Subject: Driverless pallet stacker for our rental fleet

Hello,

We rent handling equipment to warehouses and small factories. Many customers now ask for a driverless pallet stacker: it fetches a pallet, carries it and sets it down at height. Anyone on site must also be able to take over and walk it along by hand. We would take 200 a year.

It should carry 1400 kg at a 600 mm load centre, lift the top of its forks to 1605 mm, and get a full load up there within 20 seconds. Pallets are 1200 x 1000 mm, 144 mm high, on 145 mm blocks, and are taken from the 1000 mm side. The openings end 100 mm above the floor. Some pallets have 22 mm boards all round underneath, which leaves 78 mm. Rows stand with 150 mm between neighbouring pallets.

Expect 100 full-load lifts a shift, 250 days a year, for ten years. It should travel at 1 m/s with a full load and work an eight-hour shift; our logs of similar work average 500 W.

It must dock by itself at our chargers (24 V, up to 100 A), even with a flat battery. Their two power brushes stand one above the other, 84 mm apart, plus below, centred 190 mm above the floor. A pilot brush stands 53.5 mm to each side of that centre. All reach out 100 mm.

Doorways are 2.3 m high and goods lifts 2.4 m deep. Between sites it rides on a tail lift rated for 1000 kg.

Sites are indoors and dry, with level concrete, at 5 to 40 °C. We can't lay tape or wires in a customer's floor. People walk about everywhere, so ISO 3691-4 applies. Our units get bumped and are used by strangers. Our fitters must be able to change wheels, covers and the battery on site with hand tools.

Regards,
Fleet purchasing

**Design reasoning**

**1. What the load asks**

The payload weighs 13.7 kN. The fork heel lies 197 mm from the mast's front face, towards the fork tips, so the payload acts 797 mm from that face. Ten years make 100 × 250 × 10 = 250,000 full lifts, so the welds are sized for fatigue.

**2. Legs beside the pallet**

- Legs under the forks stay on the floor when the pallet rises, so its bottom boards would catch them.
- A counterbalanced truck with 1150 mm forks has 2400 − 1150 = 1250 mm left behind the fork heel. Even with its load wheels right at the heel, and its mass centred halfway along the rest, it needs 1400 × 600 / 625 = 1344 kg, which is more than the tail lift takes.

So two legs straddle the pallet, 1022 mm apart inside. The truck is 1209 mm wide over the bogie pins' heads. That is 104 mm beyond a centred pallet and 115 mm at worst, inside the 150 mm gap.

The load centre lies only 22 mm beyond the bogie pivots, so the legs carry the payload and the truck's own weight holds the drive wheel down. The payload puts 1400 × 1187 / 1165 / 2 = 713 kg, or 7.0 kN, on each leg. It is a solid S355 bar of 88.9 x 50.8 mm. Where the arm's floor runs out along it, 548 mm from the pivot, the stress is 7000 × 548 / 38,200 = 100 MPa. The floor ends there in a 150 mm radius, so that stiffness changes gradually.

Leg and mast are joined by a closed box of floor, beam, arm plate and cover, because the leg twists the arm. A 15.88 mm web closes its inner end. Each leg stands on two rollers in a bogie that rocks 8° each way, so both stay on the floor.

**3. One mast stage, half the ram stroke**

A 2.3 m doorway leaves room for a mast that doesn't telescope, so there is no inner mast to guide. The uprights end at 1903 mm.

The forks travel 1520 mm. A ram acting directly would need that whole stroke. Its barrel would be longer than 1520 mm, so at full lift the rod's end would stand above 3 m, far over the carriage. I use a 760 mm stroke and two leaf chains over sheaves on the ram. The rod then carries twice the load. It is 34.85 mm thick and, standing free over about 800 mm, buckles at about 59 kN.

- Ram force: 2 × (1400 + 145) × 9.81 = 30.3 kN, taking carriage and forks as 145 kg.
- Pressure: 30,300 / 2027 mm² = 15 MPa, or 150 bar. The relief valve opens at 180.
- Barrel at 180 bar: 18 × 50.8 / (2 × 3.175) = 144 MPa in S355.
- Speed: 7 L/min moves the ram at just over 57 mm/s and the forks at 115 mm/s.
- Pump: 7 × 150 / 600 = 1.75 kW hydraulic, from a 2.2 kW motor.
- Chains: 7.6 kN each, against 48 kN.

The check valve holds the load, and a hose-burst valve sits in the cylinder's foot.

The carriage runs on four rollers, 287 mm apart in height. The payload puts 13.7 × 698 / 287 / 2 = 16.7 kN on each, against a 45 kN rating.

**4. Forks that fit 78 mm**

Each fork is 65 mm high and 180 mm wide: a pressed 6.35 mm channel over two L-shaped knees of 38.1 mm plate. A solid bar of that outline would weigh 106 kg and leave no room for the tip sensor. Each knee takes 3.43 kN × 600 mm = 2.06 kN m, which gives 94 MPa in its 58.7 mm deep arm. With the heel's curvature I estimate 120 MPa. The heel has a 25 mm radius and no weld.

**5. One wheel that drives and steers**

The traction motor stands still on the steering axis and drives down into a 30:1 gearbox. If it turned with the wheel, its phase cables would twist through 180°.

- Traction: rolling at 2 % takes 2180 × 9.81 × 0.02 × 0.125 = 53 N m. The motor gives 4.7 × 30 = 141 N m, about 130 after losses. At 3050 rpm the truck does 1.33 m/s.
- Steering: with 500 kg on the 80 mm wide wheel and a friction of 0.8, turning on the spot takes 0.8 × 4905 × 0.02 = 78 N m. The servo gives 2.4 × 200 = 480 N m, about 430 after losses. The reducer allows 120 × 5 = 600.
- A four-point bearing of 210 mm carries the steered unit.

Two sprung castors steady this end. Their springs leave most of its weight on the drive wheel.

**6. A tiller for strangers**

A tiller is what people expect on a truck they walk with. It drives and steers only when tilted between 50 and 73°, where its grips pass under the control cabinet. Let go, it rises on a gas spring, and a second spring swings it straight. Pulling it down in automatic mode stops the truck. The grips are bolted to a steel backbone, so the plastic head carries no pull.

**7. Finding the way and stopping**

A lidar on top of the mast navigates by the surroundings, so the floor stays untouched. Two safety scanners sit at the front corners, with a contact edge round the bumper and a camera that looks down ahead. Scanners, edge and stop buttons feed a safety controller, which drops two contactors in series and sets the brake.

**8. Battery, docking and leads**

A 24 V, 180 Ah lithium iron phosphate battery holds 4.32 kWh; the shift takes 0.5 × 8 = 4.0. The contact bars match the brushes and lie 57 mm behind the bumper's edge, within their reach. The bars stay dead until the charger's pilot brush feeds the charging contactor, so a flat truck charges too.

One harness climbs to the cabinet in front of the left upright. Fork sensor leads and their energy chain run beside the lift chains. The chain's fixed end can rise 36 mm on a spring as the lift chains stretch. Leads to the cabinet door hang in loops by its hinges.

**9. Making 200 a year**

- Frame, body, carriage: laser-cut plate and sawn bar, welded. Mating plates share their hole positions.
- Cylinder: honed tube with turned ends. Pins, sheaves: turned. Steering gears: hobbed and induction-hardened.
- Hood, deck, battery lid: 3.5 mm ABS formed over male tools, which ask for draft and open shapes.
- Tiller shells, levers: printed in PA12. Grips: sand-cast A356 with 2° draft, one pattern for both sides.
- Cabinet: bent sheet. Contact bars: milled copper in acetal.
- Bought: motors, gearbox, wheels, bearings, chains, power pack, battery, controllers, sensors.

**10. Order of assembly**

1. Weld and coat mast, body, carriage and cabinet.
2. Pin the bogies into the legs. Anchor the lift chains' fixed ends, then stand the cylinder in the mast and clamp it.
3. Lower the carriage in from above. Fit the crosshead, lay the chains over its sheaves, then fit chain guard and top plate.
4. Bolt the body to the mast. Fit castors, then the gearbox with its wheel and steering gears from above.
5. Fit power pack, controllers and contactors, then both drive motors and the harness.
6. Slide in the battery and hang its doors. Fit charging block, bumper and scanners.
7. Hang cabinet, tiller and sensor head. Fit hood, deck and lid last.

For service, the battery slides out through a side door, the covers come off by their screws, the deck after the disconnect's knob, and the load rollers come out by hand once the bogie pin and the screw of the bogie's tie are out.

To change wheels, fitters lift the truck with two hand-pumped toe jacks and rest it on stands, so that nobody reaches under a truck held by a jack alone. Jacks, stands, boards and wedges are in their kit.

- Load rollers: jacks and stands go under the legs' flat undersides, 40 mm above the floor, at stencilled marks. The bogies are 83 mm high and the leg ends stand 34 mm above the floor, so these must rise 49 mm. Stands of 100 mm raise them by at least 60.
- Castors and drive wheel: the bumper comes off, the forks go up 100 mm so that their tips stay clear of the floor, and wedges hold the load rollers, as the brake acts on the drive wheel alone. These rollers first get 30 mm boards under them, pushed in from the legs' ends while the jacks hold the legs up. The truck then tilts by 7.0°, within the bogies' 8°; from the bare floor it would tilt by 8.4° and force them against their bridges. The jacks lift at two pads of 70 x 60 x 12.7 mm, welded flush into the corners of bulkhead and skirt, because a toe would slip off the bulkhead's 12.7 mm edge. Half the truck's weight, 3.8 kN, acting 30 mm from the bulkhead, bends a pad with 61 MPa. Stands with slotted heads then hold the front ends of the wheel well's walls 250 mm above the floor.

**11. Check against the brief**

- 1400 kg at 600 mm: to be tested. The stresses worked out above reach 144 MPa at most, and S355 yields at 335 or more in these thicknesses. The mast's flanges are still open, as told below.
- Fork height: met, 85 + 2 × 760 = 1605 mm.
- Full lift in 20 s: met, about 13 s.
- Pallet openings: met, 65 mm forks in 78 mm. Over bottom boards they enter with their tops at about 93 mm, some 6 mm clear above and below.
- 150 mm between pallets: met, 115 mm at worst.
- Doorway: met, 2077 mm. Goods lift: met, 2.06 m with a pallet, or 2.18 m with the tiller down as well.
- Tail lift: about 780 kg, to be weighed.
- 1 m/s laden: met, 1.33 m/s.
- Eight hours: to be tested. At 500 W a new battery ends the shift with only 7 % left, and an ageing one will need charging during it. So the computer sends the truck to the charger whenever no order waits and less than 70 % is left. At 20 % it goes in any case, once its load is set down, and stays for 20 minutes: faded to 80 %, the battery lacks 4.0 − 3.46 = 0.54 kWh, and 20 minutes at 100 A bring 0.8.
- 250,000 lifts: to be tested. I estimate half a million at the weakest weld, by the arm's web.
- Chargers: contacts and reach met, including a flat battery. How exactly the truck docks is to be tested.
- 5 to 40 °C: to be tested. The cabinet has two fans.
- Bumps: to be tested. Round the body, the rubber edge, its 6.35 mm plate and the 4.76 mm skirt meet them first, and elsewhere the steel legs and forks; how hard a blow they bear has still to be worked out.
- ISO 3691-4: not met on the fork side; the rest is to be tested, with the stopping distance. The mast's foot hides the fork side from the scanners, and apart from the lidar high above, only the tip sensors and a pallet switch look that way. This is the main open point. Before release the fork side needs detection of people that stops the truck and also covers the floor hidden beyond a carried pallet; how has still to be worked out.
- Taking over by hand: met, with key switch, reset button and tiller, as long as the key stays with the truck.
- Nothing in the customer's floor: met, by the lidar.
- Service with hand tools: met for covers, castors, load rollers and, with two people, the 58 kg battery. To be tested for the drive wheel, which comes out downwards with the truck jacked up high: on its boards and stands the skirt's front edge is 94 + 156 × 1331 / 1275 = 257 mm above the floor, only 7 mm more than the wheel needs.
- 200 a year: the processes suit it; not costed.

The model still lacks three things named above: the fork-side detection of people, the stencilled marks under the legs and the fitters' kit.

Two tight places stay open. The legs leave only 11 mm at each side of the pallet, and the ends of the arms' floors about 4 mm at its near corners, so docking accuracy has to be proven. And the mast rollers press on their flanges with an estimated 720 MPa, where 750 is allowed. That is too close for an estimate: before release the pressure must be worked out for a load that sits off centre, and if it passes 750, the uprights need a harder steel.

design.py (build123d, millimetres) builds the pieces and their assembly, and ends with product, the parts list, where each made piece names the folder of its shop programs. Its other words: bodies: what moves as one, the first standing still; joins: how the copies of a body hold; joints: a tree, each at 0 in the pose drawn; stops: copies that meet at the end of a range; couples: gears, screws, belts and cables; rolls: how it runs on the floor; springs: their two ends; cables: drawn only; order: each copy with the way it comes from, and how far; show: about six seconds of the product at work; along: threaded on before the wire is fixed; carries: the load of its use; yearly: how many are made in a year; spec: the ratings, loads, sizes and flows of such a product; drives: what moves each axis; tools: tool points with their payload; unit: two parts of one bought reducer or screw. Part 1 of 6:

FILE: design.py
"""Autonomous straddle pallet stacker, 1400 kg at 600 mm, lift to 1605 mm.

x runs across to the right, y toward the fork tips, z up; y = 0 is the mast's front face.
Plates are sketched in the truck's own coordinates, so that mating pieces share their hole lists.
"""

import functools
from math import asin, atan2, cos, degrees, hypot, radians, sin, sqrt, tan

from build123d import *


# Stock gauges of sheet and plate
T1, T2, T3, T5, T6, T10, T13, T16, T19, T25, T38 = 1.52, 1.9, 3.04, 4.76, 6.35, 9.53, 12.7, 15.88, 19.05, 25.4, 38.1
# Metric threads: pitch and clearance hole
PITCH = {3: 0.5, 4: 0.7, 5: 0.8, 6: 1, 8: 1.25, 10: 1.5, 12: 1.75, 14: 2, 16: 2}
CLEAR = {3: 3.4, 4: 4.5, 5: 5.5, 6: 6.6, 8: 9, 10: 11, 12: 13.5, 14: 15.5, 16: 17.5}
BREAK, TIGHT = 0.5, 0.01  # lead-in on turned edges; oversize of a bearing's journal
SIDES = (1, -1)  # right, left
UP, DOWN, RIGHT, LEFT, FRONT, BACK = (0, 0, 1), (0, 0, -1), (1, 0, 0), (-1, 0, 0), (0, -1, 0), (0, 1, 0)


def length_of(steps):
    return sum(step[1] for step in steps)


# Mast and straddle foot
REAR = -60  # the plane in which body, cabinet and mast foot meet
MAST_X, MAST_W, MAST_D, MAST_WALL, MAST_TOP = 315, 50.8, 101.6, 14.29, 1903
MAST_Y, MAST_MID = MAST_D / 2, MAST_X - MAST_W / 2
LEG_X, LEG_W, LEG_Z, LEG_H, LEG_END = 600, 88.9, 40, 50.8, 678
LEG_IN, LEG_MID, LEG_TOP = LEG_X - LEG_W, LEG_X - LEG_W / 2, LEG_Z + LEG_H
FOOT_X, FOOT_TOP, ARM_TOP = MAST_X + 12, LEG_Z + T13, 125
ARM_SLOPE = degrees(atan2(ARM_TOP - LEG_TOP, LEG_X - MAST_X))
LEG_BLEND, BLEND_NOSE = 150, 2  # the arm's floor runs out along the leg in this radius, and its weld is ground into the leg at the nose
BEAD_ROOM = 10  # the arm web's lower corners are cut off round the foot's welds
BODY_BOLTS = [(x, 100) for x in (-270, -90, 90, 270)]
STANDOFF_D, BODY_MOUNT_Z, CABINET_MOUNT_Z = 38.1, 660, (1130, 1490)
TIE_Z, TIE_H, TIE_X, TIE_FRONT = 766, 63.5, 296, -34
TIE_SECTION = [(-TIE_X, -T16), (-232, -T16, 40), (-135, TIE_FRONT, 40), (135, TIE_FRONT, 40), (232, -T16, 40), (TIE_X, -T16)]
SHELF_TOP, CLAMP_Z, CLAMP_X = TIE_Z + TIE_H, 793, 37
TOP_BAR_Y, TOP_BAR_H = -40, 22.225
TOP_SCREWS = [(s * x, y) for s in SIDES for x, y in ((278, MAST_WALL / 2), (MAST_X - MAST_WALL / 2, MAST_Y), (278, MAST_D - MAST_WALL / 2))]
BOGIE_Y, BOGIE_Z, BOGIE_SPAN, CHEEK_END = 775, 62, 50, 868
LEG_CHEEK = [(LEG_END, LEG_Z), (BOGIE_Y - 40, LEG_Z, 20), (BOGIE_Y, LEG_Z - 7, 40), (CHEEK_END, LEG_TOP - T25), (CHEEK_END, LEG_TOP), (LEG_END, LEG_TOP)]
CHEEK_BEVEL = 4  # at 45 degrees on both faces of the cheek's butt; the weld fills it
LOAD_ROLLER_D, LOAD_ROLLER_W, BOGIE_X, BOGIE_ROCK = 80, 54, 28, 8
BOGIE_CHEEKS, BOGIE_HEAD_X, BOGIE_SPOT = (LEG_IN, LEG_X - T10), LEG_X + 4.3, 2  # a set screw in each cheek's underside enters a spot in the pin

# Lift
FORK_LOW, FORK_TOP, STROKE = 85, 150, 760
RAISED = FORK_TOP - FORK_LOW  # the forks carry the pallet just clear of the floor
FORK_X, FORK_W, FORK_H, FORK_L, HEEL = 195, 180, 65, 1150, 197
FORK_SECTION = [(-FORK_W / 2, -FORK_H), (-FORK_W / 2, 0, 10), (FORK_W / 2, 0, 10), (FORK_W / 2, -FORK_H)][::-1]
KNEE_X, HEEL_R, KNEE_SLOT, KNEE_GAP = 48, 25, 262, 1.5  # from the fork's middle; the fork's top is slotted round each knee, and no weld lies in the heel
NOSE_L, NOSE_H, NOSE_ROOT, NOSE_TIP = 150, 24, FORK_W / 2 - T6, 30  # half widths inside the nose's walls
NOSE_Y, NOSE_TAPER, NOSE_RISE = HEEL + FORK_L - NOSE_L, degrees(atan2(NOSE_ROOT - NOSE_TIP, NOSE_L)), degrees(atan2(FORK_H - NOSE_H, NOSE_L))
TIP_SENSOR_Y, TIP_LEAD_AT = HEEL + FORK_L - 70, (166, 192)
CARRIAGE_Y, CARRIAGE_TOP = 116, 600
CARRIAGE_BACK = CARRIAGE_Y + T19
# The rollers stand as far apart as mast and lift allow, each on the flange that the load pushes it to: 17.4 kN and 720 MPa at the rated load, of 750 allowed
MAST_ROLLERS = [(MAST_Y - 0.45, 58 + RAISED), (MAST_Y + 0.45, 345 + RAISED)]
MAST_ROLLER_BORE, MAST_ROLLER_D, MAST_ROLLER_W, MAST_ROLLER_HUB, ROLLER_SHOULDER, PAD_SHIM = 35, 72, 34, 28, 6, 0.5  # shims set the side play after welding
MAST_ROLLER_X, TREAD_EASE = MAST_X - MAST_W + 1, (3, 0.1)  # the tread lies inside the flange's edge, and falls away at both ends: length and depth
SIDE_PLATE_X = MAST_ROLLER_X - ROLLER_SHOULDER - T19
CHAIN_PITCH, CHAIN_H, SHEAVE_TREAD = 15.875, 15, 82  # leaf chain BL534, ISO 4347: it asks a tread of 5 pitches and a groove of 21.3
LUG_Z, CHAIN_X, CHAIN_R, HOSE_CHAIN_X, WIRE_X, WIRE_Y = 190, 58, (SHEAVE_TREAD + CHAIN_H) / 2, -103.5, 130, 84
ANCHOR_L, SPLIT_PIN_DROP, SPLIT_PIN_HOLE = 90, 84, 3.2  # a split pin near each anchor's end keeps the carrying nut on
# The energy chain's fixed end rises against a spring as the leaf chains stretch and wear, by 3 % of their length
TAKE_UP, TAKE_UP_SHOULDER, TAKE_UP_HOLE, TAKE_UP_SPRING = 36, (8, 70), 8.5, (10.6, 12.4)
TAKE_UP_ROOM = TAKE_UP_SHOULDER[1] - T19
BORE, BARREL_D, ROD_D, BARREL_Z, BARREL_TOP, PORT_Z = 50.8, 57.15, 34.85, 100, 950, 86
LEAD_IN, ROD_PILOT, ROD_THREAD, WIPER = (1.7, 0.9), (22, 7), 30, (45, 7)  # the lead-in ground on barrel and rod: length and change of diameter, 15 degrees
PISTON_Z, PISTON_H = BARREL_Z + 10 + RAISED / 2, 103
SHEAVE_Z, CROSSHEAD_FLAT, SHEAVE_X = 1031 + RAISED / 2, 22, 38
KEEPER_R, KEEPER_X, KEEPER_SKIRT, KEEPER_SCREW_X = CHAIN_R + CHAIN_H / 2 + 2, 80, 15, 30  # the chain guard lies 2 off the chains, over and beside both sheaves
ROD_L = SHEAVE_Z - CROSSHEAD_FLAT - PISTON_Z - PISTON_H
RAM_STOP_D, RAM_STOP_Z = 41.275, SHEAVE_Z + CROSSHEAD_FLAT - RAISED / 2 + STROKE + 5  # the piston meets the gland first
NECK_Z, NECK_TOP, BREATHER_Z, PORT_FACE = BARREL_TOP - 8, BARREL_TOP + 40, BARREL_TOP + 10, 28
LAMP_Z, LAMP_X, LAMP_SEAT = 1845, 336, 31
LIMIT_Z, LIMIT_SCREW_X, LIMIT_T, LIMIT_SEAT, BLOCK_H = 1738, 24 - MAST_X, 12, 7.8, 44
LIMIT_FLAG_Z = LIMIT_Z + 10 - 2 * STROKE + RAISED  # its top reaches the switch 10 before the stroke ends
COMB_AT, MAST_LEADS = (-307, LIMIT_Z), {-293: 4, -284: 6, -276: 6, -267: 4}  # each lead's x and diameter

# Turned pieces: outside and bore as (diameter, length) steps from z = 0, a cone with its second diameter after them
CYLINDER_BASE = [(19.8, 10), (62, BARREL_Z - FOOT_TOP), (BORE - 0.2, 10)], []
# The neck's 20 degree cone closes the piston's seal behind the breather hole, and its throat is narrower than the barrel's mouth, so that the seal meets no edge
CYLINDER_NECK = [(66, NECK_TOP - NECK_Z)], [(57.3, 8), (BORE + 0.4, 1.5), (BORE + 0.4, 4.5, 54.5), (54.5, 14), (57, 4.15), (56, 15.85)]
GLAND = [(56, 12.85), (53, 4.15), (66, 12)], [(35, 22), WIPER]
PISTON = [(BORE - 0.4, 5), (BORE - 8, 11), (BORE - 0.4, 6), (BORE - 3, 15), (BORE - 0.4, PISTON_H - 37), (ROD_PILOT[0] - 0.03, ROD_PILOT[1] - 1), (12.8, 4.15), (16, 19.85)], []
JOURNAL = 25 + TIGHT
SHEAVE_BORE, SHEAVE_SEAT, SHEAVE_BEARING_W, SHEAVE_FILLET = 30, 55, 34, 1.5
AXLE, AXLE_GROOVE = SHEAVE_BORE + TIGHT, (28.6, 1.85)
CROSSHEAD = [(AXLE, 3.1), AXLE_GROOVE, (AXLE, 43.15), AXLE_GROOVE, (AXLE, SHEAVE_BEARING_W + 0.05), (37, 5), (56, 72), (37, 5), (AXLE, SHEAVE_BEARING_W + 0.05), AXLE_GROOVE, (AXLE, 3.1)], []
CROSSHEAD_MID = length_of(CROSSHEAD[0][:6]) + CROSSHEAD[0][6][1] / 2
SHEAVE = [(100, 9), (SHEAVE_TREAD, 22), (100, 11)], [(50, 3), (SHEAVE_SEAT - 0.02, SHEAVE_BEARING_W + 0.05), (58, 2.15), (SHEAVE_SEAT - 0.02, 2.8)]
SHEAVE_BEARING_X = SHEAVE_X + SHEAVE[1][0][1]
HOSE_PULLEY = [(42, 10.5), (96, 3), (2 * CHAIN_R - 18, 26), (96, 3)], [(SHEAVE_BORE + 0.3, 42.5)]
HOSE_PULLEY_X = -HOSE_CHAIN_X - length_of(HOSE_PULLEY[0][:2]) - HOSE_PULLEY[0][2][1] / 2
ROLLER_STUB = [(MAST_ROLLER_BORE - 0.2, T19), (46, ROLLER_SHOULDER), (MAST_ROLLER_BORE + TIGHT, MAST_ROLLER_HUB + 0.05), (33, 1.6), (MAST_ROLLER_BORE + TIGHT, 2.85)], []
THRUST_PAD = [(12.1, 7.5), (24, 2)], []
# Only the bogie's boss is pressed in, and only into one plate: with the pin drawn and the tie's screw out, the other plate and the rollers come off by hand
BOGIE_BORE, BOSS_SEAT, AXLE_SEAT, SLIP, BOGIE_BUSH = 18, 24, 16, 0.04, (20, 20)
BOGIE_TIE, BOGIE_TIE_DROP, BOGIE_TIE_THREAD = ([(12.7, 2 * BOGIE_X)], []), 26, 13
ROLLER_AXLE = [(AXLE_SEAT - SLIP, T6), (20 + TIGHT, 15), (25, 26), (20 + TIGHT, 15), (AXLE_SEAT - SLIP, T6)], []
BOGIE_PLAY = 0.1  # before the bushes' bores close, as they are pressed into the boss and the boss into its plate
BOGIE_PIN = [(31, 4), (BOGIE_BORE - BOGIE_PLAY, LEG_W)], []
BOGIE_BOSS = [(BOSS_SEAT + 0.05, T6), (26, 2 * BOGIE_X), (BOSS_SEAT - SLIP, T6)], [(BOGIE_BUSH[0] - 0.02, BOGIE_BUSH[1]), (18.5, 2 * (BOGIE_X + T6 - BOGIE_BUSH[1])), (BOGIE_BUSH[0] - 0.02, BOGIE_BUSH[1])]
RING_GEAR = [(236, 9), (255, 25)], [(170, 12), (210, 22)]
PILOT_D, SLEW_BORE, SPIGOT_PLAY, GEARBOX_PLAY = 80, 90, 0.03, 0.08  # H7/g6 and H7/f7
PILOT_RING = [(SLEW_BORE - SPIGOT_PLAY, 8), (PILOT_D + 0.05, 10)], [(66, 18)]
PINION = [(55, 28)], [(20, 28)]
TURRET = [(70, 30), (136, 40)], [(46.98, 12), (41, 46), (46.98, 12)]
SPINDLE = [(20, 2), (19, 1.3), (20, 31.7), (JOURNAL, 3), (23.9, 1.3), (JOURNAL, 70.1), (30, 1), (24.8, T6 + T13)], [(12, 110.4 + T6 + T13)]
SPRING_POST = [(12.7, 3), (8, 3), (12.7, 66), (9.8, T10)], []
TILLER_HUB = [(22, 69.4)], [(13.98, 69.4)]
TILLER_PIN = [(18, 2.5), (11.95, 89.6), (10, 1.3), (11.95, 2.5)], []

# Body. The plan runs from the left rear corner round the front; (x, y, inside radius)
BODY_X, BODY_FRONT, FRONT_KNEE, FRONT_SWEEP = 360, -556, 179, 9
CORNER_Y = BODY_FRONT + (BODY_X - FRONT_KNEE) * tan(radians(FRONT_SWEEP))
BODY_PLAN = [(-BODY_X, REAR), (-BODY_X, CORNER_Y, 120), (-FRONT_KNEE, BODY_FRONT, 890), (FRONT_KNEE, BODY_FRONT, 890), (BODY_X, CORNER_Y, 120), (BODY_X, REAR)]
BODY_IN, SKIRT_Z, SKIRT_TOP, PANEL_Y = BODY_X - T5, 64, 215, -296
DOOR_Y, DOOR_Z, DOOR_TOP = -240, 160, 622
LEAF_Z, LEAF_Y, LEAF_HOLES = (203, 391, 579), (-261, -215), (-12, 12)
CATCH_AT, CATCH_L, CATCH_T, CATCH_STUD, CATCH_NOTCH = (REAR - T10 / 2, 415), 24, 3, 8, 13
DOOR_SCREW_Z = [z + dz for z in LEAF_Z for dz in LEAF_HOLES]
# Concealed hinges: a curved tongue runs in a guide, so that the door turns about the outside of its seam
DOOR_AXIS_Y, DOOR_SWING, LEAF_T, LEAF_H, GUIDE_R, TONGUE_R = DOOR_Y - 0.5, 90, 4, 36, (13, 22), (16, 19)
BULKHEAD_Y, BULKHEAD_TOP = -240, 723
BULKHEAD_BACK, WALL_Y = BULKHEAD_Y + T13, REAR - T10
WEB_X, CASTOR_X, CASTOR_Y, CASTOR_PLATE_Z, CASTOR_D, CASTOR_TRAIL = 150, 262, -385, 168, 125, 25
CASTOR_TOP, CASTOR_BASE = CASTOR_PLATE_Z - T2, (110, 135, 10)  # the shim between them comes out as the drive wheel wears
CASTOR_BOLTS = [(CASTOR_X + dx, CASTOR_Y + dy) for dx in (-40, 40) for dy in (-52.5, 52.5)]
BUMPER_BOLTS = [(s * x, y) for s in SIDES for x, y in ((95, BODY_FRONT + T5 + 15), (BODY_IN - 15, -272), (BODY_IN - 15, -120))]
BUMPER_PLAN = [(-416, REAR - 8), (-416, -600, 160), (-150, -630, 900), (150, -630, 900), (416, -600, 160), (416, REAR - 8)]
CORNER_ANGLE, HOOD_SCREW_Z = 34, 190
SCANNER_Z, SCANNER_W, SCANNER_H, SCANNER_Y, OPTICS_H = 110, 60, 36, (7, 65), 27  # the housing's underside, from which the optics hang; y counts out from the skirt
SCANNER_SCREWS, SCANNER_SLOT = [(y, -14) for y in (22, 44)], (36, 18)  # the slot passes an M12 plug
# A flat seat is let into the skirt's corner. The bracket rolls on it about its top screw, and the scanner pitches about its rear screws, each in curved slots
SEAT_W, SEAT_Z, SEAT_SCREWS, LEVELLING = 56, (82, 131), [(0, 124), (-19, 90), (19, 90)], 3
GUARD_X, GUARD_Z = 26, OPTICS_H + 3
CHARGER_W, CHARGER_Z, CHARGER_H, CHARGER_T = 258, 190, 138, 38
CHARGE_BARS, PILOT_BARS = [(0, 42), (0, -42)], [(53.5, 0), (-53.5, 0)]
CHARGE_BAR, PILOT_BAR, CHARGE_BAR_PINS, PILOT_BAR_PINS = (172, 22), (65, 16), (-66, 45), (-22, 22)
BAR_SEAT, CHARGER_RAMP, BAR_THREAD = CHARGER_T - T13 + 0.5, 13, 7.5
CHARGER_ROOMS, TERMINAL_ROOM = [(66, 111, -58, 56), (-41, 90, -12, 10)], 20.5  # for the lugs, and for the pilot leads
POST_X, POST_D, POST_H, POST_THREAD, CHARGE_LEAD_X, LUG_T, LUG_H = 76, 18, 6.5, 11.5, 93, 3, 14  # each charge bar's post stands through the block
CHARGER_SCREWS, CHARGER_SEAT = [(x, z) for x in (-60, 60) for z in (-19.5, 16)], CHARGER_T - 9.6
BATTERY_X, BATTERY_Y, BATTERY_D, BATTERY_Z, BATTERY_H = 300, -155, 124, DOOR_Z + T6, 420
SLIDE_X, SLIDE_Y, SLIDE_W, SLIDE_H, SLIDE_SCREW_X, HOLD_DOWN = 340, 70, 44.45, T19, 250, (BATTERY_X + 18, 42)  # from the battery's middle
BATTERY_SCREWS, SLIDE_SCREWS = ([(s * x, BATTERY_Y + d * HOLD_DOWN[1]) for s in SIDES for d in SIDES] for x in (HOLD_DOWN[0], SLIDE_SCREW_X))
HOSE_HOLE, CHARGE_LEADS_AT, CHARGE_LEADS_HOLE = (184, 110), (91, 153), 28
WEB_FRONT, CLIP_Z, CLIP_BORE, CLIP_BAND, CLIP_T = -512, (240, 305), 18, 12, 2  # two clips on the right web hold the charging leads out of the gearbox's sweep
CLIP_AT = (WEB_X - 12, WEB_FRONT - CLIP_T - CLIP_BORE / 2)

# Covers of formed ABS
WALL, SEAM, RELIEF, HOOD_DRAFT, COVER_WASHER = 3.5, 0.3, 2, 1.5, (6.2, 13, 1.2)
HOOD_Z = CASTOR_PLATE_Z + T10
HOOD_BLOCK, HOOD_BLOCK_Y, HOOD_BLOCK_Z, HOOD_SLOT = (24, 22, 10), -309, 654, 22
HOOD_BLOCK_X = BODY_IN - 0.4 - WALL - (PANEL_Y - HOOD_BLOCK_Y) * tan(radians(HOOD_DRAFT)) - HOOD_BLOCK[0] / 2
CREASE_Y, CREASE_Z, DECK_SLOPE, BAND_W, BAND_H = -551, 610, 18, 42, 31
HOOD_CHEEK = [(121, 140, 10), (600, 140, 10), (600, 708, 10), (290, 552, 400), (121, 400, 260)]  # (length round the plan, z, radius)
HOOD_POCKET = [(338, 240, 10), (522, 240, 32), (524, 648, 10), (358, 562, 130)]
PLATEAU_Z, PLATEAU_SLOPE = 727, 7
DECK_SCREWS, DIMPLE, SCOOP = [(s * 262, y) for s in SIDES for y in (146, 250)], 5, 28  # along the deck's slope; the front dimples run out as scoops
LID_R, LID_APEX_Y, LID_Z, LID_BACK, TRAY_Z = 440, -160, 684, -72, 733
LID_SCREWS = [(s * 170, -212) for s in SIDES]
DECK_SWITCHES, DISCONNECT_AT = {"key": (88, -345), "gauge": (-120, -345)}, (160, -332)
DECK_NOTCH, DISCONNECT_HOLE, DISCONNECT_H, KNOB_H = 72, 28, 66, 33

# Drive and steering unit
DRIVE_Y, WHEEL_D, WHEEL_W, DRIVE_PLATE_Z, RING_Z, PINION_Z = -390, 250, 80, 327, 288, 296
DRIVE_TOP, PINION_KEY = DRIVE_PLATE_Z + T19, (6, 12.8)
DRIVE_PLATE = [(-204, -114, 10), (WEB_X + T16, -114, 10), (WEB_X + T16, 124, 10), (-204, 124, 10)]
MODULE, RING_TEETH, PINION_TEETH, BACKLASH, PLANETARY = 2.5, 100, 20, 0.2, 40
PINION_X = -MODULE * (RING_TEETH + PINION_TEETH) / 2
SPUR, BEVEL, LAYSHAFT_X = 3.75, 8, 76
DRIVE_BOLTS = [(s * (WEB_X + T16 / 2), y) for s in SIDES for y in (-490, -458, -322, -280)]
SLEW_INNER, SLEW_OUTER, MOTOR_BOLTS, REDUCER_BOLTS, WHEEL_BOLTS = (113, 8, 22.5), (187, 8, 22.5), (180, 4, 45), (100, 4, 45), (80, 5, 90)  # circle, count, first angle
STEER_SWITCHES, STEER_SWITCH_D, STEER_GAP = (228, 4, -135), 8, 1  # the switches' faces stand that far over the ring gear's rim
STEER_SWITCH_Z = RING_Z + length_of(RING_GEAR[0]) + STEER_GAP
MOTOR_H, BRAKE_H = 190, 42

# Units on the bulkhead: middle x, middle z, width, height, depth
HEAT_PLATE = (-337, -80, 345, 672)
HEAT_SCREWS = [(-320, 357), (-305, 660), (-95, 660), (-228, 357)]
TRACTION_CONTROLLER, PUMP_CONTROLLER, STEERING_DRIVE = (-272, 562, 130, 165, 68), (-272, 422, 130, 95, 60), (-140, 555, 95, 160, 42)
MAIN_CONTACTORS, MAIN_FUSE, CHARGE_CONTACTOR = [(135, z, 80, 66, 48) for z in (475, 559)], (135, 628, 90, 36, 34), (135, 391, 80, 66, 48)
JUNCTION_BOX, HORN_AT = (0, 450, 130, 130, 42), (-275, 265)
SWITCHGEAR = (*MAIN_CONTACTORS, MAIN_FUSE, CHARGE_CONTACTOR, JUNCTION_BOX)
PACK_X, PACK_Y, PACK_Z, PACK_H = 262, -304, 385, 70
PACK_SCREWS = [(PACK_X + dx, PACK_Z + PACK_H / 2) for dx in (-41, 41)]
PACK_FLANGE_SCREWS, TANK_SCREWS, TANK_SEAT = [(48, -50), (-48, 50)], [(s * 50, d * 28) for s in SIDES for d in SIDES], PACK_H - 7
PUMP_STUD_Z, SLACK_SWITCH_AT = (112, 130), (-60, -46, 35)
TANK, TANK_H, FILLER_AT = (-62, 62, -140, 60), 184, (38, -116)  # filled to 25 under its top it holds 3.7 L, and the ram takes 1.54
BRACKET_SCREWS = [(x, z) for x in (-50, 50) for z in (598, 634)]
BULKHEAD_WAYS, REAR_WAYS = [(130, 672), (-130, 696)], [(-245, 690), (-130, 696)]

# Tiller
TILLER_Y, TURRET_Z, TURRET_TOP, PIVOT_Z, TILT = -377, 660, 730, 798, 85
TURRET_SCREWS, TURRET_STOP_R, TURRET_HOLE, TAIL_W = (118, 3, 30), 58, TURRET[0][1][0] + 3, 24
BRACKET_X, BRACKET_TOP, SPINDLE_Z = 72, TURRET_Z + TURRET[0][0][1], TURRET_TOP - length_of(SPINDLE[0][:6])
# A spring from a crank on the spindle to a post swings the tiller straight as it rises, so that the grips miss the cabinet: 5 N m at full lock
CRANK_R, POST_R, CRANK_ANGLE, CRANK_Z, SPINDLE_FLAT = 36, 170, -12, SPINDLE_Z + 3.35, (8.5, 8.3)
SPRING_POST_Z = BRACKET_TOP - length_of(SPRING_POST[0])
CENTRING_Z = SPRING_POST_Z + 4.5
CRANK_PIN_AT, SPRING_POST_AT = ((r * cos(radians(CRANK_ANGLE)), TILLER_Y + r * sin(radians(CRANK_ANGLE))) for r in (CRANK_R, POST_R))
CLEVIS_X, CLEVIS_Z, CLEVIS_TOP, CLEVIS_STOP = 35, TURRET_TOP + 1 + T6 + T13, 815, PIVOT_Z + 40
STOP_PIN, STOP_PIN_DEPTH, SPRING_PIN, REAMED_UNDER = (10, 20), 13, 8, 0.03
ARM_X, ARM_BACK, ARM_NOSE, ARM_L = 33, 27, 26, 169  # the arm's sizes count from its pivot
ARM_FACE, ARM_WEB_Z = [(-ARM_NOSE - 2, 55), (-12, ARM_L)], 12
# The tilt switch sees the cam only between the DRIVING tilts, where the grips pass 37 or more under the cabinet at any lock; outside them the tiller neither drives nor steers
CAM_X, CAM_R, CAM_DROP, CAM_GAP, DRIVING = -20, 24.5, 4, 1, (50, 73)
ARM_SECTION = [(-ARM_X, -40), (-ARM_X, ARM_BACK, T3), (ARM_X, ARM_BACK, T3), (ARM_X, -40)][::-1]
ARM_WAIST, COVER_SECTION = [(5.5 - ARM_NOSE, 41, 3), (-ARM_NOSE, 30, 3)], [(-27, -2), (-13, -8, T2), (0, 0, T2), (114, 0)]  # the cover's tongue follows the arm's waist down to the pivot
ARM_COVER_SCREWS = [(s * (ARM_X - T3 - 6.35), v) for s in SIDES for v in (14, 100)]
SPRING_TOP = (8, 140)
SPRING_FOOT = (-(ARM_NOSE + 4) * cos(radians(TILT)) - 18 * sin(radians(TILT)), -(ARM_NOSE + 4) * sin(radians(TILT)) + 18 * cos(radians(TILT)))  # its pin is the lower stop
HEAD_Z, HEAD_PART, HEAD_TOP = PIVOT_Z + ARM_L, TILLER_Y + 2, 192
HEAD_ROWS = [(0, 36, 19, 28), (25, 39, 24, 30), (110, 38, 26, 32), (160, 37, 26, 34), (HEAD_TOP, 36, 25, 32)]  # z, half width, front, back
GRIP_PATH, GRIP_D = [(30, 150), (95, 146), (146, 136), (164, 108), (150, 70), (112, 34), (70, 18), (30, 16)], 28
GRIP_X, GRIP_DIMPLE, CAST_DRAFT = 40, (76, 56), 2
FLANGE_X, FLANGE_Z, FLANGE_T, GRIP_BOLTS = 13, (8, 152), 12, [(s * 22, z) for s in SIDES for z in (40, 118)]  # the grips' flange
TANG_BACK = FLANGE_T / 2 + T10
HEAD_SCREWS = [(s * x, z) for s in SIDES for x, z in ((21, 18), (23, 62), (23, 140))]  # from behind
FACE_SCREWS, HEAD_SEATS, FACE_SEAM_Z = [(s * 21, 185) for s in SIDES], (-12, 21), (153, 170)
THROTTLE_Z, LEVER_X, LEVER_SCREW, HEAD_BUTTON_Z = 178, 40, 12, (60, 90, 120)

# Cabinet
CAB_X, CAB_FRONT, CAB_Z, CAB_TOP, CAB_CHAMFER, CAB_RIM = 362, -235, 1050, 1622, 68, 35
CAB_SECTION = [(CAB_X, CAB_Z), (CAB_X, CAB_TOP - CAB_CHAMFER, 2), (CAB_X - CAB_CHAMFER, CAB_TOP, 2), (CAB_CHAMFER - CAB_X, CAB_TOP, 2), (-CAB_X, CAB_TOP - CAB_CHAMFER, 2), (-CAB_X, CAB_Z)]
CAB_IN, FRAME_IN, DOOR_SEAL_T = CAB_FRONT + T3, CAB_FRONT + T5, 2.5  # the door squeezes its foam seal by 31 %
SCREEN_AT, SCREEN = (-42, 1363), (352, 214, 8)
SCREEN_SCREWS = [(SCREEN_AT[0] + dx, SCREEN_AT[1] + dz) for dx in (-168, 168) for dz in (-80, 80)]
DOOR_STOP_AT, RESET_AT, SPEAKER_AT, LATCH_AT = (205, 1386), (198, 1345), (260, 1541), (-275, 1334)
SIDE_STOP_AT, FAN_AT, FAN_STUDS = (-166, 1254), (-152, 1377), (-35.75, 35.75)
SPEAKER_STUDS = (-36, 36)
HINGE_X, HINGE_Y, HINGE_Z = CAB_X - CAB_RIM, CAB_FRONT - 8, (1186, 1444)
FRAME_HINGE_SCREWS, DOOR_HINGE_SCREWS = ([(HINGE_X + dx, z + dz) for z in HINGE_Z for dz in (-24, 24)] for dx in (16, -18))
PANEL_POSTS, PANEL_Y_BACK = [(x, z) for x in (-245, 245) for z in (1125, 1545)], REAR - 18
PANEL_FACE = PANEL_Y_BACK - T5
RAIL_Z, RAIL_X = (1180, 1325), (-220, 220)
COMPUTER, BOARD_AT, BOARD, BOARD_POST = (-110, 1470, 220, 130, 58), (130, 1470), (130, 90, 1.6), 12
BOARD_HOLES = [(x, y) for x in (-60, 60) for y in (-40, 40)]
BOARD_PLUGS = {"supply": (-40, -36), "harness": (30, -37), "CAN": (-55, 8), "right fan": (56, -8), "left fan": (40, 37), "side lamps": (18, 37), "front lamp": (-4, 37), "limit switch": (-30, 37)}
HARNESS_AT, HEAD_LEAD_AT, ANTENNA_AT = (-292, -95), (-240, 1590), (45, 1576)
CAB_TABS = [(s * (CAB_X - T1 - 14), z) for s in SIDES for z in (1090, 1300, 1520)]

# Sensor head
HEAD_BASE_TOP = MAST_TOP - TOP_BAR_H
DOME_X, DOME_BACK, ROOF_Z, EAVE_Z, RIDGE_X = 171, -10, 2031, 1985, 88
DOME_PLAN = [(-DOME_X, DOME_BACK), (-DOME_X, -120, 40), (0, -370, 195), (DOME_X, -120, 40), (DOME_X, DOME_BACK)]
ROOF_SECTION = [(-DOME_X, EAVE_Z), (-RIDGE_X, ROOF_Z, 3), (RIDGE_X, ROOF_Z, 3), (DOME_X, EAVE_Z)]
DOME_SCREW, DOME_BASE_SCREWS = (-88, 1906), [(x, TOP_BAR_Y + T19 / 2) for x in (-130, 0, 130)]
LIDAR_Y, LIDAR_Z, LIDAR_TOP = -124, HEAD_BASE_TOP + 80 + T5, 2077
LIDAR_POSTS, LIDAR_SCREWS = [(-52, -100), (52, -100), (0, -66)], [(x, LIDAR_Y - 12) for x in (-25, 25)]
FRONT_LAMP_AT = (0, -202)
# The camera sits high in the shell's slot and looks down: it sees from level to the floor 0.3 m ahead of the bumper. Its pitch is set in a curved slot
CAMERA_AT, CAMERA_PITCH, CAMERA_TRIM, CAMERA = (0, -205.5, 1982), 35, 5, (30, 32, 30)  # the middle of its face; width, height, depth
CAMERA_SCREWS, CAMERA_FOOT_SCREWS, CAMERA_STALK = [(15, 8), (15, -8)], [(-38, y) for y in (-189, -175)], (-196, -168)  # behind and above the middle of its face

# The load
PALLET, PALLET_Y, CARTON, CARTON_AT = (1000, 1200, 144), 207, (318, 267, 315), (500, 277)


# ---------------------------------------------------------------- drawing aids

def ring(diameter, count, first, centre=(0, 0)):
    """Points of a bolt circle."""
    return [(centre[0] + diameter / 2 * cos(radians(first + 360 * k / count)), centre[1] + diameter / 2 * sin(radians(first + 360 * k / count))) for k in range(count)]


def ears(unit):
    """The four screws of a unit that is given as middle, width and height."""
    x, z, width, height, _ = unit
    return [(x + sx * (width / 2 - 7), z + sz * (height / 2 - 7)) for sx in SIDES for sz in SIDES]


def turn_at(points, k):
    """The angle by which a polyline turns at its corner k, in radians, left positive."""
    a, b, c = (Vector(*points[(k + i) % len(points)][:2]) for i in (-1, 0, 1))
    return atan2((b - a).cross(c - b).Z, (b - a).dot(c - b))


def shifted(points, by, closed=False):
    """The polyline moved to its left, with its corners' radii kept concentric."""
    out = []
    for k, p in enumerate(points):
        end = not closed and k in (0, len(points) - 1)
        a, b = (points[k], points[k + 1]) if k == 0 and end else (points[k - 1], points[k])
        way, turn = (Vector(*b[:2]) - Vector(*a[:2])).normalized(), 0 if end else turn_at(points, k)
        moved = Vector(*p[:2]) + Vector(-way.Y, way.X) * by - way * by * tan(turn / 2)
        out.append((moved.X, moved.Y, *([p[2] - by * (1 if turn > 0 else -1)] if len(p) > 2 and not end else [])))
    return out


def face_of(section, thickness):
    """The right-hand face of a bent sheet whose section is given with inside radii."""
    return [(*p[:2], p[2] + thickness * (turn_at(section, k) > 0)) if len(p) > 2 else p for k, p in enumerate(section)]


def path(points, closed=True):
    """Lines through the points; a third number rounds that corner."""
    spots = []
    for k, p in enumerate(points):
        here = Vector(*p[:2])
        if len(p) > 2 and p[2] > 0:
            back, on = ((Vector(*points[(k + i) % len(points)][:2]) - here).normalized() for i in (-1, 1))
            half = abs(turn_at(points, k)) / 2
            spots.append((here + back * p[2] * tan(half), here + (back + on).normalized() * p[2] * (1 / cos(half) - 1), here + on * p[2] * tan(half)))
        else:
            spots.append((here,))
    edges = []
    for k, spot in enumerate(spots):
        if len(spot) == 3:
            edges.append(Edge.make_three_point_arc(*spot))
        following = spots[(k + 1) % len(spots)][0]
        if (closed or k + 1 < len(spots)) and (following - spot[-1]).length > 1e-6:
            edges.append(Edge.make_line(spot[-1], following))
    return edges


def area(points):
    face = Face(Wire(path(points)))
    return face if face.normal_at().Z > 0 else -face


def outline(points, mode=Mode.ADD):
    add(area(points), mode=mode)


def mirrored(half):
    """A whole outline from its right half."""
    return half + [(-p[0], *p[1:]) for p in reversed(half)]


def rect(u0, u1, v0, v1, radius=0, mode=Mode.ADD):
    outline([(u0, v0, radius), (u1, v0, radius), (u1, v1, radius), (u0, v1, radius)], mode)


def window(u0, u1, v0, v1, radius=0):
    rect(u0, u1, v0, v1, radius, Mode.SUBTRACT)


def holes(diameter, points):
    with Locations(*points):
        Circle(diameter / 2, mode=Mode.SUBTRACT)


def swing_slot(width, pivot, at, angle, mode=Mode.SUBTRACT):
    """A curved slot for the screw at "at", so that the piece turns about the pivot by that angle each way."""
    reach, way = hypot(at[0] - pivot[0], at[1] - pivot[1]), degrees(atan2(at[1] - pivot[1], at[0] - pivot[0]))
    SlotArc(Edge.make_circle(reach, Plane((*pivot, 0)), way - angle, way + angle), width, mode=mode)


def bent(section, thickness):
    """The section of a bent sheet, which lies to the left of the given face."""
    face = face_of(section, thickness)
    return area(face + shifted(face, thickness)[::-1])


def block(x0, x1, y0, y1, z0, z1, radius=0, mode=Mode.ADD):
    extrude(Pos(0, 0, z0) * area([(x0, y0, radius), (x1, y0, radius), (x1, y1, radius), (x0, y1, radius)]), z1 - z0, dir=UP, mode=mode)


def aim(at, way):
    """The place of a piece whose z axis points that way."""
    return Location(Plane(origin=at, z_dir=way))


def rod(diameter, at, way, length, mode=Mode.ADD):
    with Locations(aim(at, way)):
        Cylinder(diameter / 2, length, align=(Align.CENTER, Align.CENTER, Align.MIN), mode=mode)


def cone(first, last, at, way, length, mode=Mode.ADD):
    with Locations(aim(at, way)):
        Cone(first / 2, last / 2, length, align=(Align.CENTER, Align.CENTER, Align.MIN), mode=mode)


def drill(diameter, at, way, depth):
    rod(diameter, at, way, depth, Mode.SUBTRACT)


def blind(diameter, at, way, depth):
    """A drilled hole that ends in the drill's point."""
    drill(diameter, at, way, depth)
    cone(diameter, 0, Vector(at) + Vector(way) * depth, way, 0.3 * diameter, Mode.SUBTRACT)


def tapped(size, at, way, depth):
    """A blind thread with its core hole three pitches deeper."""
    drill(size, at, way, depth)
    blind(round(size - PITCH[size] + 0.01, 1), at, way, depth + 3 * PITCH[size])


def countersunk(size, at, way, depth):
    """Clearance and seat for an ISO 10642 screw."""
    drill(CLEAR[size], at, way, depth)
    cone(2.24 * size, 0, at, way, 1.12 * size, Mode.SUBTRACT)


def turned_line(steps, out, start=0):
    """(r, z) along the outside (1) or the bore (-1) of a turned piece, with lead-ins on its ends and shoulders but not at grooves or cones."""
    points, z = [], start
    for k, (diameter, length, *second) in enumerate(steps):
        r = diameter / 2
        for end, near, beyond, way in () if second else ((z, k - 1, k - 2, 1), (z + length, k + 1, k + 2, -1)):
            free = not 0 <= near < len(steps)
            lower = free or out * steps[near][0] < out * diameter - 2 * BREAK
            groove = not free and 0 <= beyond < len(steps) and out * steps[beyond][0] > out * steps[near][0]
            points += [(r - out * BREAK, end), (r, end + way * BREAK)][::way] if lower and not groove else [(r, end)]
        z += length
        points += [(d / 2, z) for d in second]
    return points


def half_section(outside, bore=(), start=0):
    inside = turned_line(bore, -1, start)[::-1] if bore else [(0, start + length_of(outside)), (0, start)]
    return Plane.XZ * area(turned_line(outside, 1, start) + inside)


def gear_outline(teeth):
    """An involute spur gear, 20 degrees, with a tooth on +x."""
    pitch, angle = MODULE * teeth / 2, radians(20)
    base, root, tip = pitch * cos(angle), pitch - 1.25 * MODULE, pitch + MODULE
    involute = lambda r: sqrt(r * r - base * base) / base - atan2(sqrt(r * r - base * base), base)
    half = lambda r: radians(90) / teeth - BACKLASH / 4 / pitch + involute(pitch) - involute(max(r, base))
    at = lambda r, a: Vector(r * cos(a), r * sin(a))
    low, step, edges = max(root, base), radians(360) / teeth, []
    for k in range(teeth):
        rise, fall = ([at(r, k * step + s * half(r)) for r in (low, (low + tip) / 2, tip)[::-s]] for s in (-1, 1))
        gap = [at(root, k * step + half(root)), at(root, (k + 1) * step - half(root))]
        edges += [Edge.make_three_point_arc(*rise), Edge.make_line(rise[-1], fall[0]), Edge.make_three_point_arc(*fall), Edge.make_line(*gap)]
        if low > root:
            edges += [Edge.make_line(fall[-1], gap[0]), Edge.make_line(at(root, k * step - half(root)), rise[0])]
    return Face(Wire(edges))


def grille(centre, radii, width, mode=Mode.SUBTRACT):
    """Rings of curved slots in the current sketch."""
    for k, radius in enumerate(radii):
        count = 6 if radius > 14 else 3
        span = 360 / count - degrees((width + 3.5) / radius)
        for n in range(count):
            SlotArc(Edge.make_circle(radius, Plane((*centre, 0)), (n + k / 2) * 360 / count - span / 2, (n + k / 2) * 360 / count + span / 2), width, mode=mode)


def across(y):
    """For a plate sketched in x and z: its back face lies at y."""
    return Pos(0, y, 0) * Rot(90, 0, 0)


def lengthwise(x, side=1, thickness=0):
    """For a plate sketched in y and z: it lies from x outward on that side."""
    return Location(Plane.YZ.offset(x if side > 0 else -x - thickness))


def level(z, side=1, thickness=0):
    """For a plate sketched in x and y: its underside lies at z; the left one is turned over."""
    return Pos(0, 0, z) if side > 0 else Pos(0, 0, z + thickness) * Rot(0, 180, 0)


def corner(side, inset=0, z=0):
    """A place on the body's round front corner, its z pointing out and its y up."""
    arc = path(face_of(BODY_PLAN, T5), False)[-2]
    out = Vector(cos(radians(CORNER_ANGLE)), -sin(radians(CORNER_ANGLE)))
    at = arc.arc_center + out * (arc.radius - inset)
    return Location(Plane(origin=(side * at.X, at.Y, z), x_dir=(-out.Y, side * out.X, 0), z_dir=(side * out.X, out.Y, 0)))


def facing(place):
    """The direction of a place's z axis."""
    return tuple(round(v, 4) for v in Plane(place).z_dir)


DECK = Pos(0, CREASE_Y, CREASE_Z) * Rot(DECK_SLOPE, 0, 0)
PLATEAU = Pos(0, PANEL_Y, PLATEAU_Z) * Rot(PLATEAU_SLOPE, 0, 0)
ARM = Pos(0, TILLER_Y, PIVOT_Z)
ARM_LEAN = degrees(atan2(ARM_FACE[1][0] - ARM_FACE[0][0], ARM_FACE[1][1] - ARM_FACE[0][1]))
ARM_COVER = ARM * Pos(0, *ARM_FACE[0]) * Rot(90 - ARM_LEAN, 0, 0)
TILLER_HEAD = Pos(0, HEAD_PART, HEAD_Z)
CAMERA_FACE = Pos(*CAMERA_AT) * Rot(CAMERA_PITCH, 0, 0)
CAMERA_PIVOTS = [tuple((CAMERA_FACE * Pos(0, y, z)).position)[1:] for y, z in CAMERA_SCREWS]


def on_plateau(name, lift=0):
    x, y = DECK_SWITCHES[name]
    return PLATEAU * Pos(x, y - PANEL_Y, lift)


# ---------------------------------------------------------------- covers

def hood_plan(inset):
    """The hood's plan: inside the skirt, its sides drawn in toward the front for draft."""
    plan = shifted(face_of(BODY_PLAN, T5), T5 + 0.4)
    lean = tan(radians(HOOD_DRAFT))
    x, (_, y, radius), knee = plan[-1][0], plan[-2], plan[-3]
    half = [knee, (x - lean * (PANEL_Y - y), y - 0.6, radius), (x + lean * 70, PANEL_Y + 70)]
    return shifted([(-p[0], *p[1:]) for p in reversed(half)] + half, inset)


def hood_patch(points, inset, grow):
    """A plug through the hood's wall with ramped sides; grow says whether it widens (1) or narrows (-1) outward."""
    plan = Wire(path(hood_plan(0), False))
    out = Vector(1, -1).normalized()

    def spot(p, depth):
        u = 0.5 + p.X / plan.length
        return plan.position_at(u) + Vector(0, 0, 1).cross(plan.tangent_at(u)) * depth + Vector(0, 0, p.Y)

    def loop(by, depth, onto=None):
        rows = [[spot(edge.position_at(k / 12), depth) for k in range(13)] for edge in path(shifted(points, by, True))]
        return Wire([Edge.make_spline([p + out * (onto - p.dot(out)) if onto else p for p in row], parameters=list(range(13))) for row in rows])
    low, high = (6 * grow, inset + RELIEF + 1), (-6 * grow, inset - 1)
    return Solid.make_loft([loop(*low, 330), loop(*low), loop(*high), loop(*high, 660)], ruled=True)


@functools.cache
def hood_body(inset):
    """The hood as a solid: a sunken V in front, a raised cheek at each side, a pocket in each cheek."""
    with BuildPart() as cheeks:
        extrude(Pos(0, 0, HOOD_Z - 20) * area(hood_plan(inset)), 560, dir=UP)
        add(hood_patch(HOOD_CHEEK, inset, -1), mode=Mode.INTERSECT)
        add(hood_patch(HOOD_POCKET, inset, 1), mode=Mode.SUBTRACT)
        mirror(about=Plane.YZ)
        extrude(Pos(0, 0, HOOD_Z - 20) * area(hood_plan(inset + RELIEF)), 560, dir=UP)
    return cheeks.part


def make_hood():
    with BuildPart() as part:
        add(hood_body(0))
        add(hood_body(WALL), mode=Mode.SUBTRACT)
        block(-400, 400, -600, PANEL_Y - 0.5, HOOD_Z + SEAM, 800, mode=Mode.INTERSECT)
        split(bisect_by=Plane(DECK), keep=Keep.BOTTOM)
        for side in SIDES:
            place = corner(side, 0, HOOD_SCREW_Z)
            drill(7, place.position, -Vector(facing(place)), 16)
        with BuildSketch(Plane.XZ.offset(-BODY_FRONT)):  # open below, so that the hood lifts off the charging lead
            SlotCenterPoint((CHARGE_LEAD_X, HOOD_Z), (CHARGE_LEAD_X, CHARGER_Z + CHARGE_BARS[0][1]), HOOD_SLOT)
        extrude(amount=-20, mode=Mode.SUBTRACT)
    return part.part


def make_hood_block():
    """Bonded inside the hood's top corner and screwed down on its lug."""
    with BuildPart() as part:
        Box(*HOOD_BLOCK, align=(Align.CENTER, Align.CENTER, Align.MIN))
        drill(CLEAR[5], (0, 0, 0), UP, HOOD_BLOCK[2])
    return part.part


@functools.cache
def deck_body(inset):
    """The deck as a solid, lying on its crease: a chamfered band, a plateau round the tiller, four screw dimples."""
    stretch, slope = 1 / cos(radians(DECK_SLOPE)), BAND_W / BAND_H
    plan = [(p[0], (p[1] - CREASE_Y) * stretch, *(r / stretch if r > 500 else r for r in p[2:])) for p in hood_plan(0.6)]
    plan = [(plan[0][0], 400), *plan[1:-1], (plan[-1][0], 400)]
    ring_at = lambda points, by, z: Pos(0, 0, z) * area(shifted(points, by, True))
    side, flank, mouth = inset * hypot(1, slope), inset * hypot(1, 0.7), 16 + 2 * inset * tan(radians(22.5))
    hump = [(-238, 420), (-238, 104, 130), (-70, 80, 440), (70, 80, 440), (238, 104, 130), (238, 420)]
    with BuildPart() as plateau:
        loft([ring_at(hump, flank + 0.7 * (z - BAND_H), z) for z in (10, 90)], ruled=True)
        split(bisect_by=Plane(DECK.inverse() * PLATEAU).offset(-inset), keep=Keep.BOTTOM)
    with BuildPart() as deck:
        loft([ring_at(plan, side + slope * z, z) for z in (-10, BAND_H - inset)], ruled=True)
        fillet(deck.edges().group_by(Axis.Z)[-1], 14 - inset)
        add(plateau.part)
        for x, y in DECK_SCREWS[1::2]:
            cone(mouth, mouth + 2 * (DIMPLE + 1), (x, y, BAND_H - DIMPLE - inset), UP, DIMPLE + 1, Mode.SUBTRACT)
        for x, y in DECK_SCREWS[::2]:
            for rise in (0, DIMPLE + 1):
                with BuildSketch(Plane.XY.offset(BAND_H - DIMPLE - inset + rise)):
                    SlotCenterPoint((x, y - SCOOP / 2), (x, y), mouth + 2 * rise)
            loft(ruled=True, mode=Mode.SUBTRACT)
        fillet(deck.faces().filter_by(Plane.XY).group_by(Axis.Z)[-2].edges(), 3 + inset)
        *rims, foot = deck.faces().filter_by(Plane.XY).sort_by(Axis.Z)[-1].inner_wires().sort_by(SortBy.LENGTH)
        fillet([edge for rim in rims for edge in rim.edges()], 7 - inset)
        fillet(foot.edges(), 4 + inset)
    return deck.part


def make_deck():
    here = DECK.inverse()
    with BuildPart() as part:
        add(deck_body(0))
        add(deck_body(WALL), mode=Mode.SUBTRACT)
        split(bisect_by=Plane.XY.offset(SEAM))
        split(bisect_by=Plane(here * aim((0, PANEL_Y - 0.5, 0), FRONT)))
        turret = here * Pos(0, TILLER_Y, TURRET_Z)
        drill(TURRET_HOLE, turret.position, facing(turret), 100)
        with Locations(turret):  # lets the deck come off past the tiller
            Box(DECK_NOTCH, 100, 100, align=(Align.CENTER, Align.MIN, Align.MIN), mode=Mode.SUBTRACT)
        drill(DISCONNECT_HOLE, (here * Pos(*DISCONNECT_AT, BRACKET_TOP)).position, facing(turret), 100)
        for name in DECK_SWITCHES:
            place = here * on_plateau(name, -8)
            drill(22.5, place.position, facing(place), 12)
        for x, y in DECK_SCREWS:
            drill(7, (x, y, 10), UP, 30)
    return part.part

@functools.cache
def lid_body(inset):
    """The battery lid as a solid: the deck's section carried on over an arch, with a tray in its top."""
    x, slope = BODY_IN - 0.6, BAND_W / BAND_H
    axis_z = CREASE_Z + (PANEL_Y - CREASE_Y) * tan(radians(DECK_SLOPE)) + BAND_H / cos(radians(DECK_SLOPE)) - sqrt(LID_R ** 2 - (PANEL_Y - LID_APEX_Y) ** 2)
    section = mirrored([(x + 1.9, LID_R - 100), (x - 1.8, LID_R - BAND_H + 1, 6), (x - BAND_W, LID_R, 14)])
    tray = [(-240, -226, 18), (240, -226, 18), (240, -102, 18), (-240, -102, 18)]
    with BuildPart() as lid:
        start = Pos(0, LID_APEX_Y, axis_z) * Rot(90 - 24, 0, 0)
        revolve(start * area(shifted(section, inset, True)), Axis((0, LID_APEX_Y, axis_z), RIGHT), 50)
        loft([Pos(0, 0, TRAY_Z - inset + z) * area(shifted(tray, -z - inset * tan(radians(22.5)), True)) for z in (0, 25)], ruled=True, mode=Mode.SUBTRACT)
        floor = lid.faces().filter_by(Plane.XY).sort_by(SortBy.AREA)[-1]
        fillet(floor.edges(), 4 + inset)
        fillet(max(lid.faces().filter_by(lambda f: f.inner_wires()), key=lambda f: f.area).inner_wires()[0].edges(), 8 - inset)
    return lid.part


def make_lid():
    with BuildPart() as part:
        add(lid_body(0))
        add(lid_body(WALL), mode=Mode.SUBTRACT)
        block(-400, 400, PANEL_Y + 0.5, LID_BACK, LID_Z, 800, mode=Mode.INTERSECT)
        for x, y in LID_SCREWS:
            drill(7, (x, y, TRAY_Z + 1), DOWN, 10)
    return part.part


# ---------------------------------------------------------------- body

def make_skirt():
    """Skirt and both side panels, rolled from one sheet."""
    side_view = [(-600, SKIRT_Z), (REAR, SKIRT_Z), (REAR, DOOR_Z - 1), (DOOR_Y - 1, DOOR_Z - 1), (DOOR_Y - 1, DOOR_TOP + 1), (REAR, DOOR_TOP + 1), (REAR, 699),
                 (-182, 717, 560), (PANEL_Y, 693, 4), (PANEL_Y, SKIRT_TOP, 42), (-600, SKIRT_TOP)]
    with BuildPart() as part:
        extrude(bent(BODY_PLAN, T5), 720, dir=UP)
        extrude(Plane.YZ.offset(-400) * area(side_view), 800, mode=Mode.INTERSECT)
        for side in SIDES:
            for z in DOOR_SCREW_Z:
                drill(CLEAR[4], (side * BODY_X, LEAF_Y[0], z), (-side, 0, 0), T5)
            place = corner(side, -1, HOOD_SCREW_Z)
            drill(5, place.position, -Vector(facing(place)), 8)
            for z, width, height, radius in ((SCANNER_Z + SCANNER_H, *SCANNER_SLOT, 3), (sum(SEAT_Z) / 2, SEAT_W + 4.5, SEAT_Z[1] - SEAT_Z[0], 1)):
                for inset in (0, 10):  # cut in the flat, so their ends close in as the corner is rolled
                    with BuildSketch(Plane(corner(side, inset, z))):
                        RectangleRounded(width * (1 - inset / (BODY_PLAN[1][2] + T5)), height, radius)
                loft(mode=Mode.SUBTRACT)
        for x, z in CHARGER_SCREWS:
            drill(5, (x, BODY_FRONT, CHARGER_Z + z), BACK, T5)
        drill(CHARGE_LEADS_HOLE, (CHARGE_LEADS_AT[0], BODY_FRONT, CHARGE_LEADS_AT[1]), BACK, T5)  # charging leads
    return part.part


def make_battery_door():
    with BuildPart() as part:
        with BuildSketch():
            rect(DOOR_Y, REAR, DOOR_Z, DOOR_TOP, 2)
            for k in range(-3, 4):
                with Locations((-152, 511 + 16.5 * k)):
                    SlotOverall(82 - 21 * abs(k), 7.5, mode=Mode.SUBTRACT)
            holes(CLEAR[4], [(LEAF_Y[1], z) for z in DOOR_SCREW_Z])
            window(CATCH_AT[0] - CATCH_NOTCH / 2, REAR + 5, CATCH_AT[1] - CATCH_NOTCH / 2, CATCH_AT[1] + CATCH_NOTCH / 2, 4)
        extrude(amount=T5)
    return part.part


def make_tab():
    """Weld tab for the bumper."""
    with BuildPart() as part:
        with BuildSketch():
            outline([(-15, -15), (15, -15), (15, 15, 6), (-15, 15, 6)])
            holes(6, [(0, 0)])
        extrude(amount=T10)
    return part.part


def make_jacking_pad():
    """Lies flush in the corner of bulkhead and skirt, for a jack's toe."""
    with BuildPart() as part:
        with BuildSketch():
            rect(BODY_IN - 70, BODY_IN, BULKHEAD_BACK, BULKHEAD_BACK + 60)
        extrude(amount=T13)
    return part.part


def make_bulkhead():
    notch_x, low, high = BODY_X - GUIDE_R[1] - 1, LEAF_Z[0] - LEAF_H / 2 - 8, LEAF_Z[-1] + LEAF_H / 2 + 8  # room for the doors' hinges
    with BuildPart() as part:
        with BuildSketch():
            outline(mirrored([(BODY_IN, SKIRT_Z), (BODY_IN, low), (notch_x, low, 4), (notch_x, high, 4), (BODY_IN, high), (BODY_IN, LID_Z - 6),
                              (BODY_IN - 10, LID_Z - 6), (BODY_IN - 10, 695), (305, BULKHEAD_TOP)]))
            holes(40, BULKHEAD_WAYS)
            holes(28, [HOSE_HOLE])
            holes(24, BODY_BOLTS)
            holes(8, BRACKET_SCREWS)
            holes(6, HEAT_SCREWS + [HORN_AT])
            holes(5, [p for unit in SWITCHGEAR for p in ears(unit)[::3]])
        extrude(amount=T13)
        for x, z in PACK_SCREWS:
            countersunk(10, (x, z, 0), UP, T13)
    return part.part


def make_rear_wall():
    with BuildPart() as part:
        with BuildSketch():
            outline(mirrored([(BODY_IN, SKIRT_Z), (BODY_IN, 699), (305, 730)]))
            holes(CLEAR[12], BODY_BOLTS + [(s * MAST_MID, BODY_MOUNT_Z) for s in SIDES])
            holes(28, [(0, PORT_Z)])
            holes(36, REAR_WAYS)
        extrude(amount=T10)
        for side in SIDES:
            tapped(5, (side * BODY_IN, CATCH_AT[1], T10 / 2), (-side, 0, 0), 11)
    return part.part


def make_battery_floor():
    with BuildPart() as part:
        with BuildSketch():
            rect(1.5 - BODY_IN, BODY_IN - 1.5, BULKHEAD_BACK, WALL_Y)
            holes(8, BATTERY_SCREWS)
            holes(6, SLIDE_SCREWS)
        extrude(amount=T13)
    return part.part
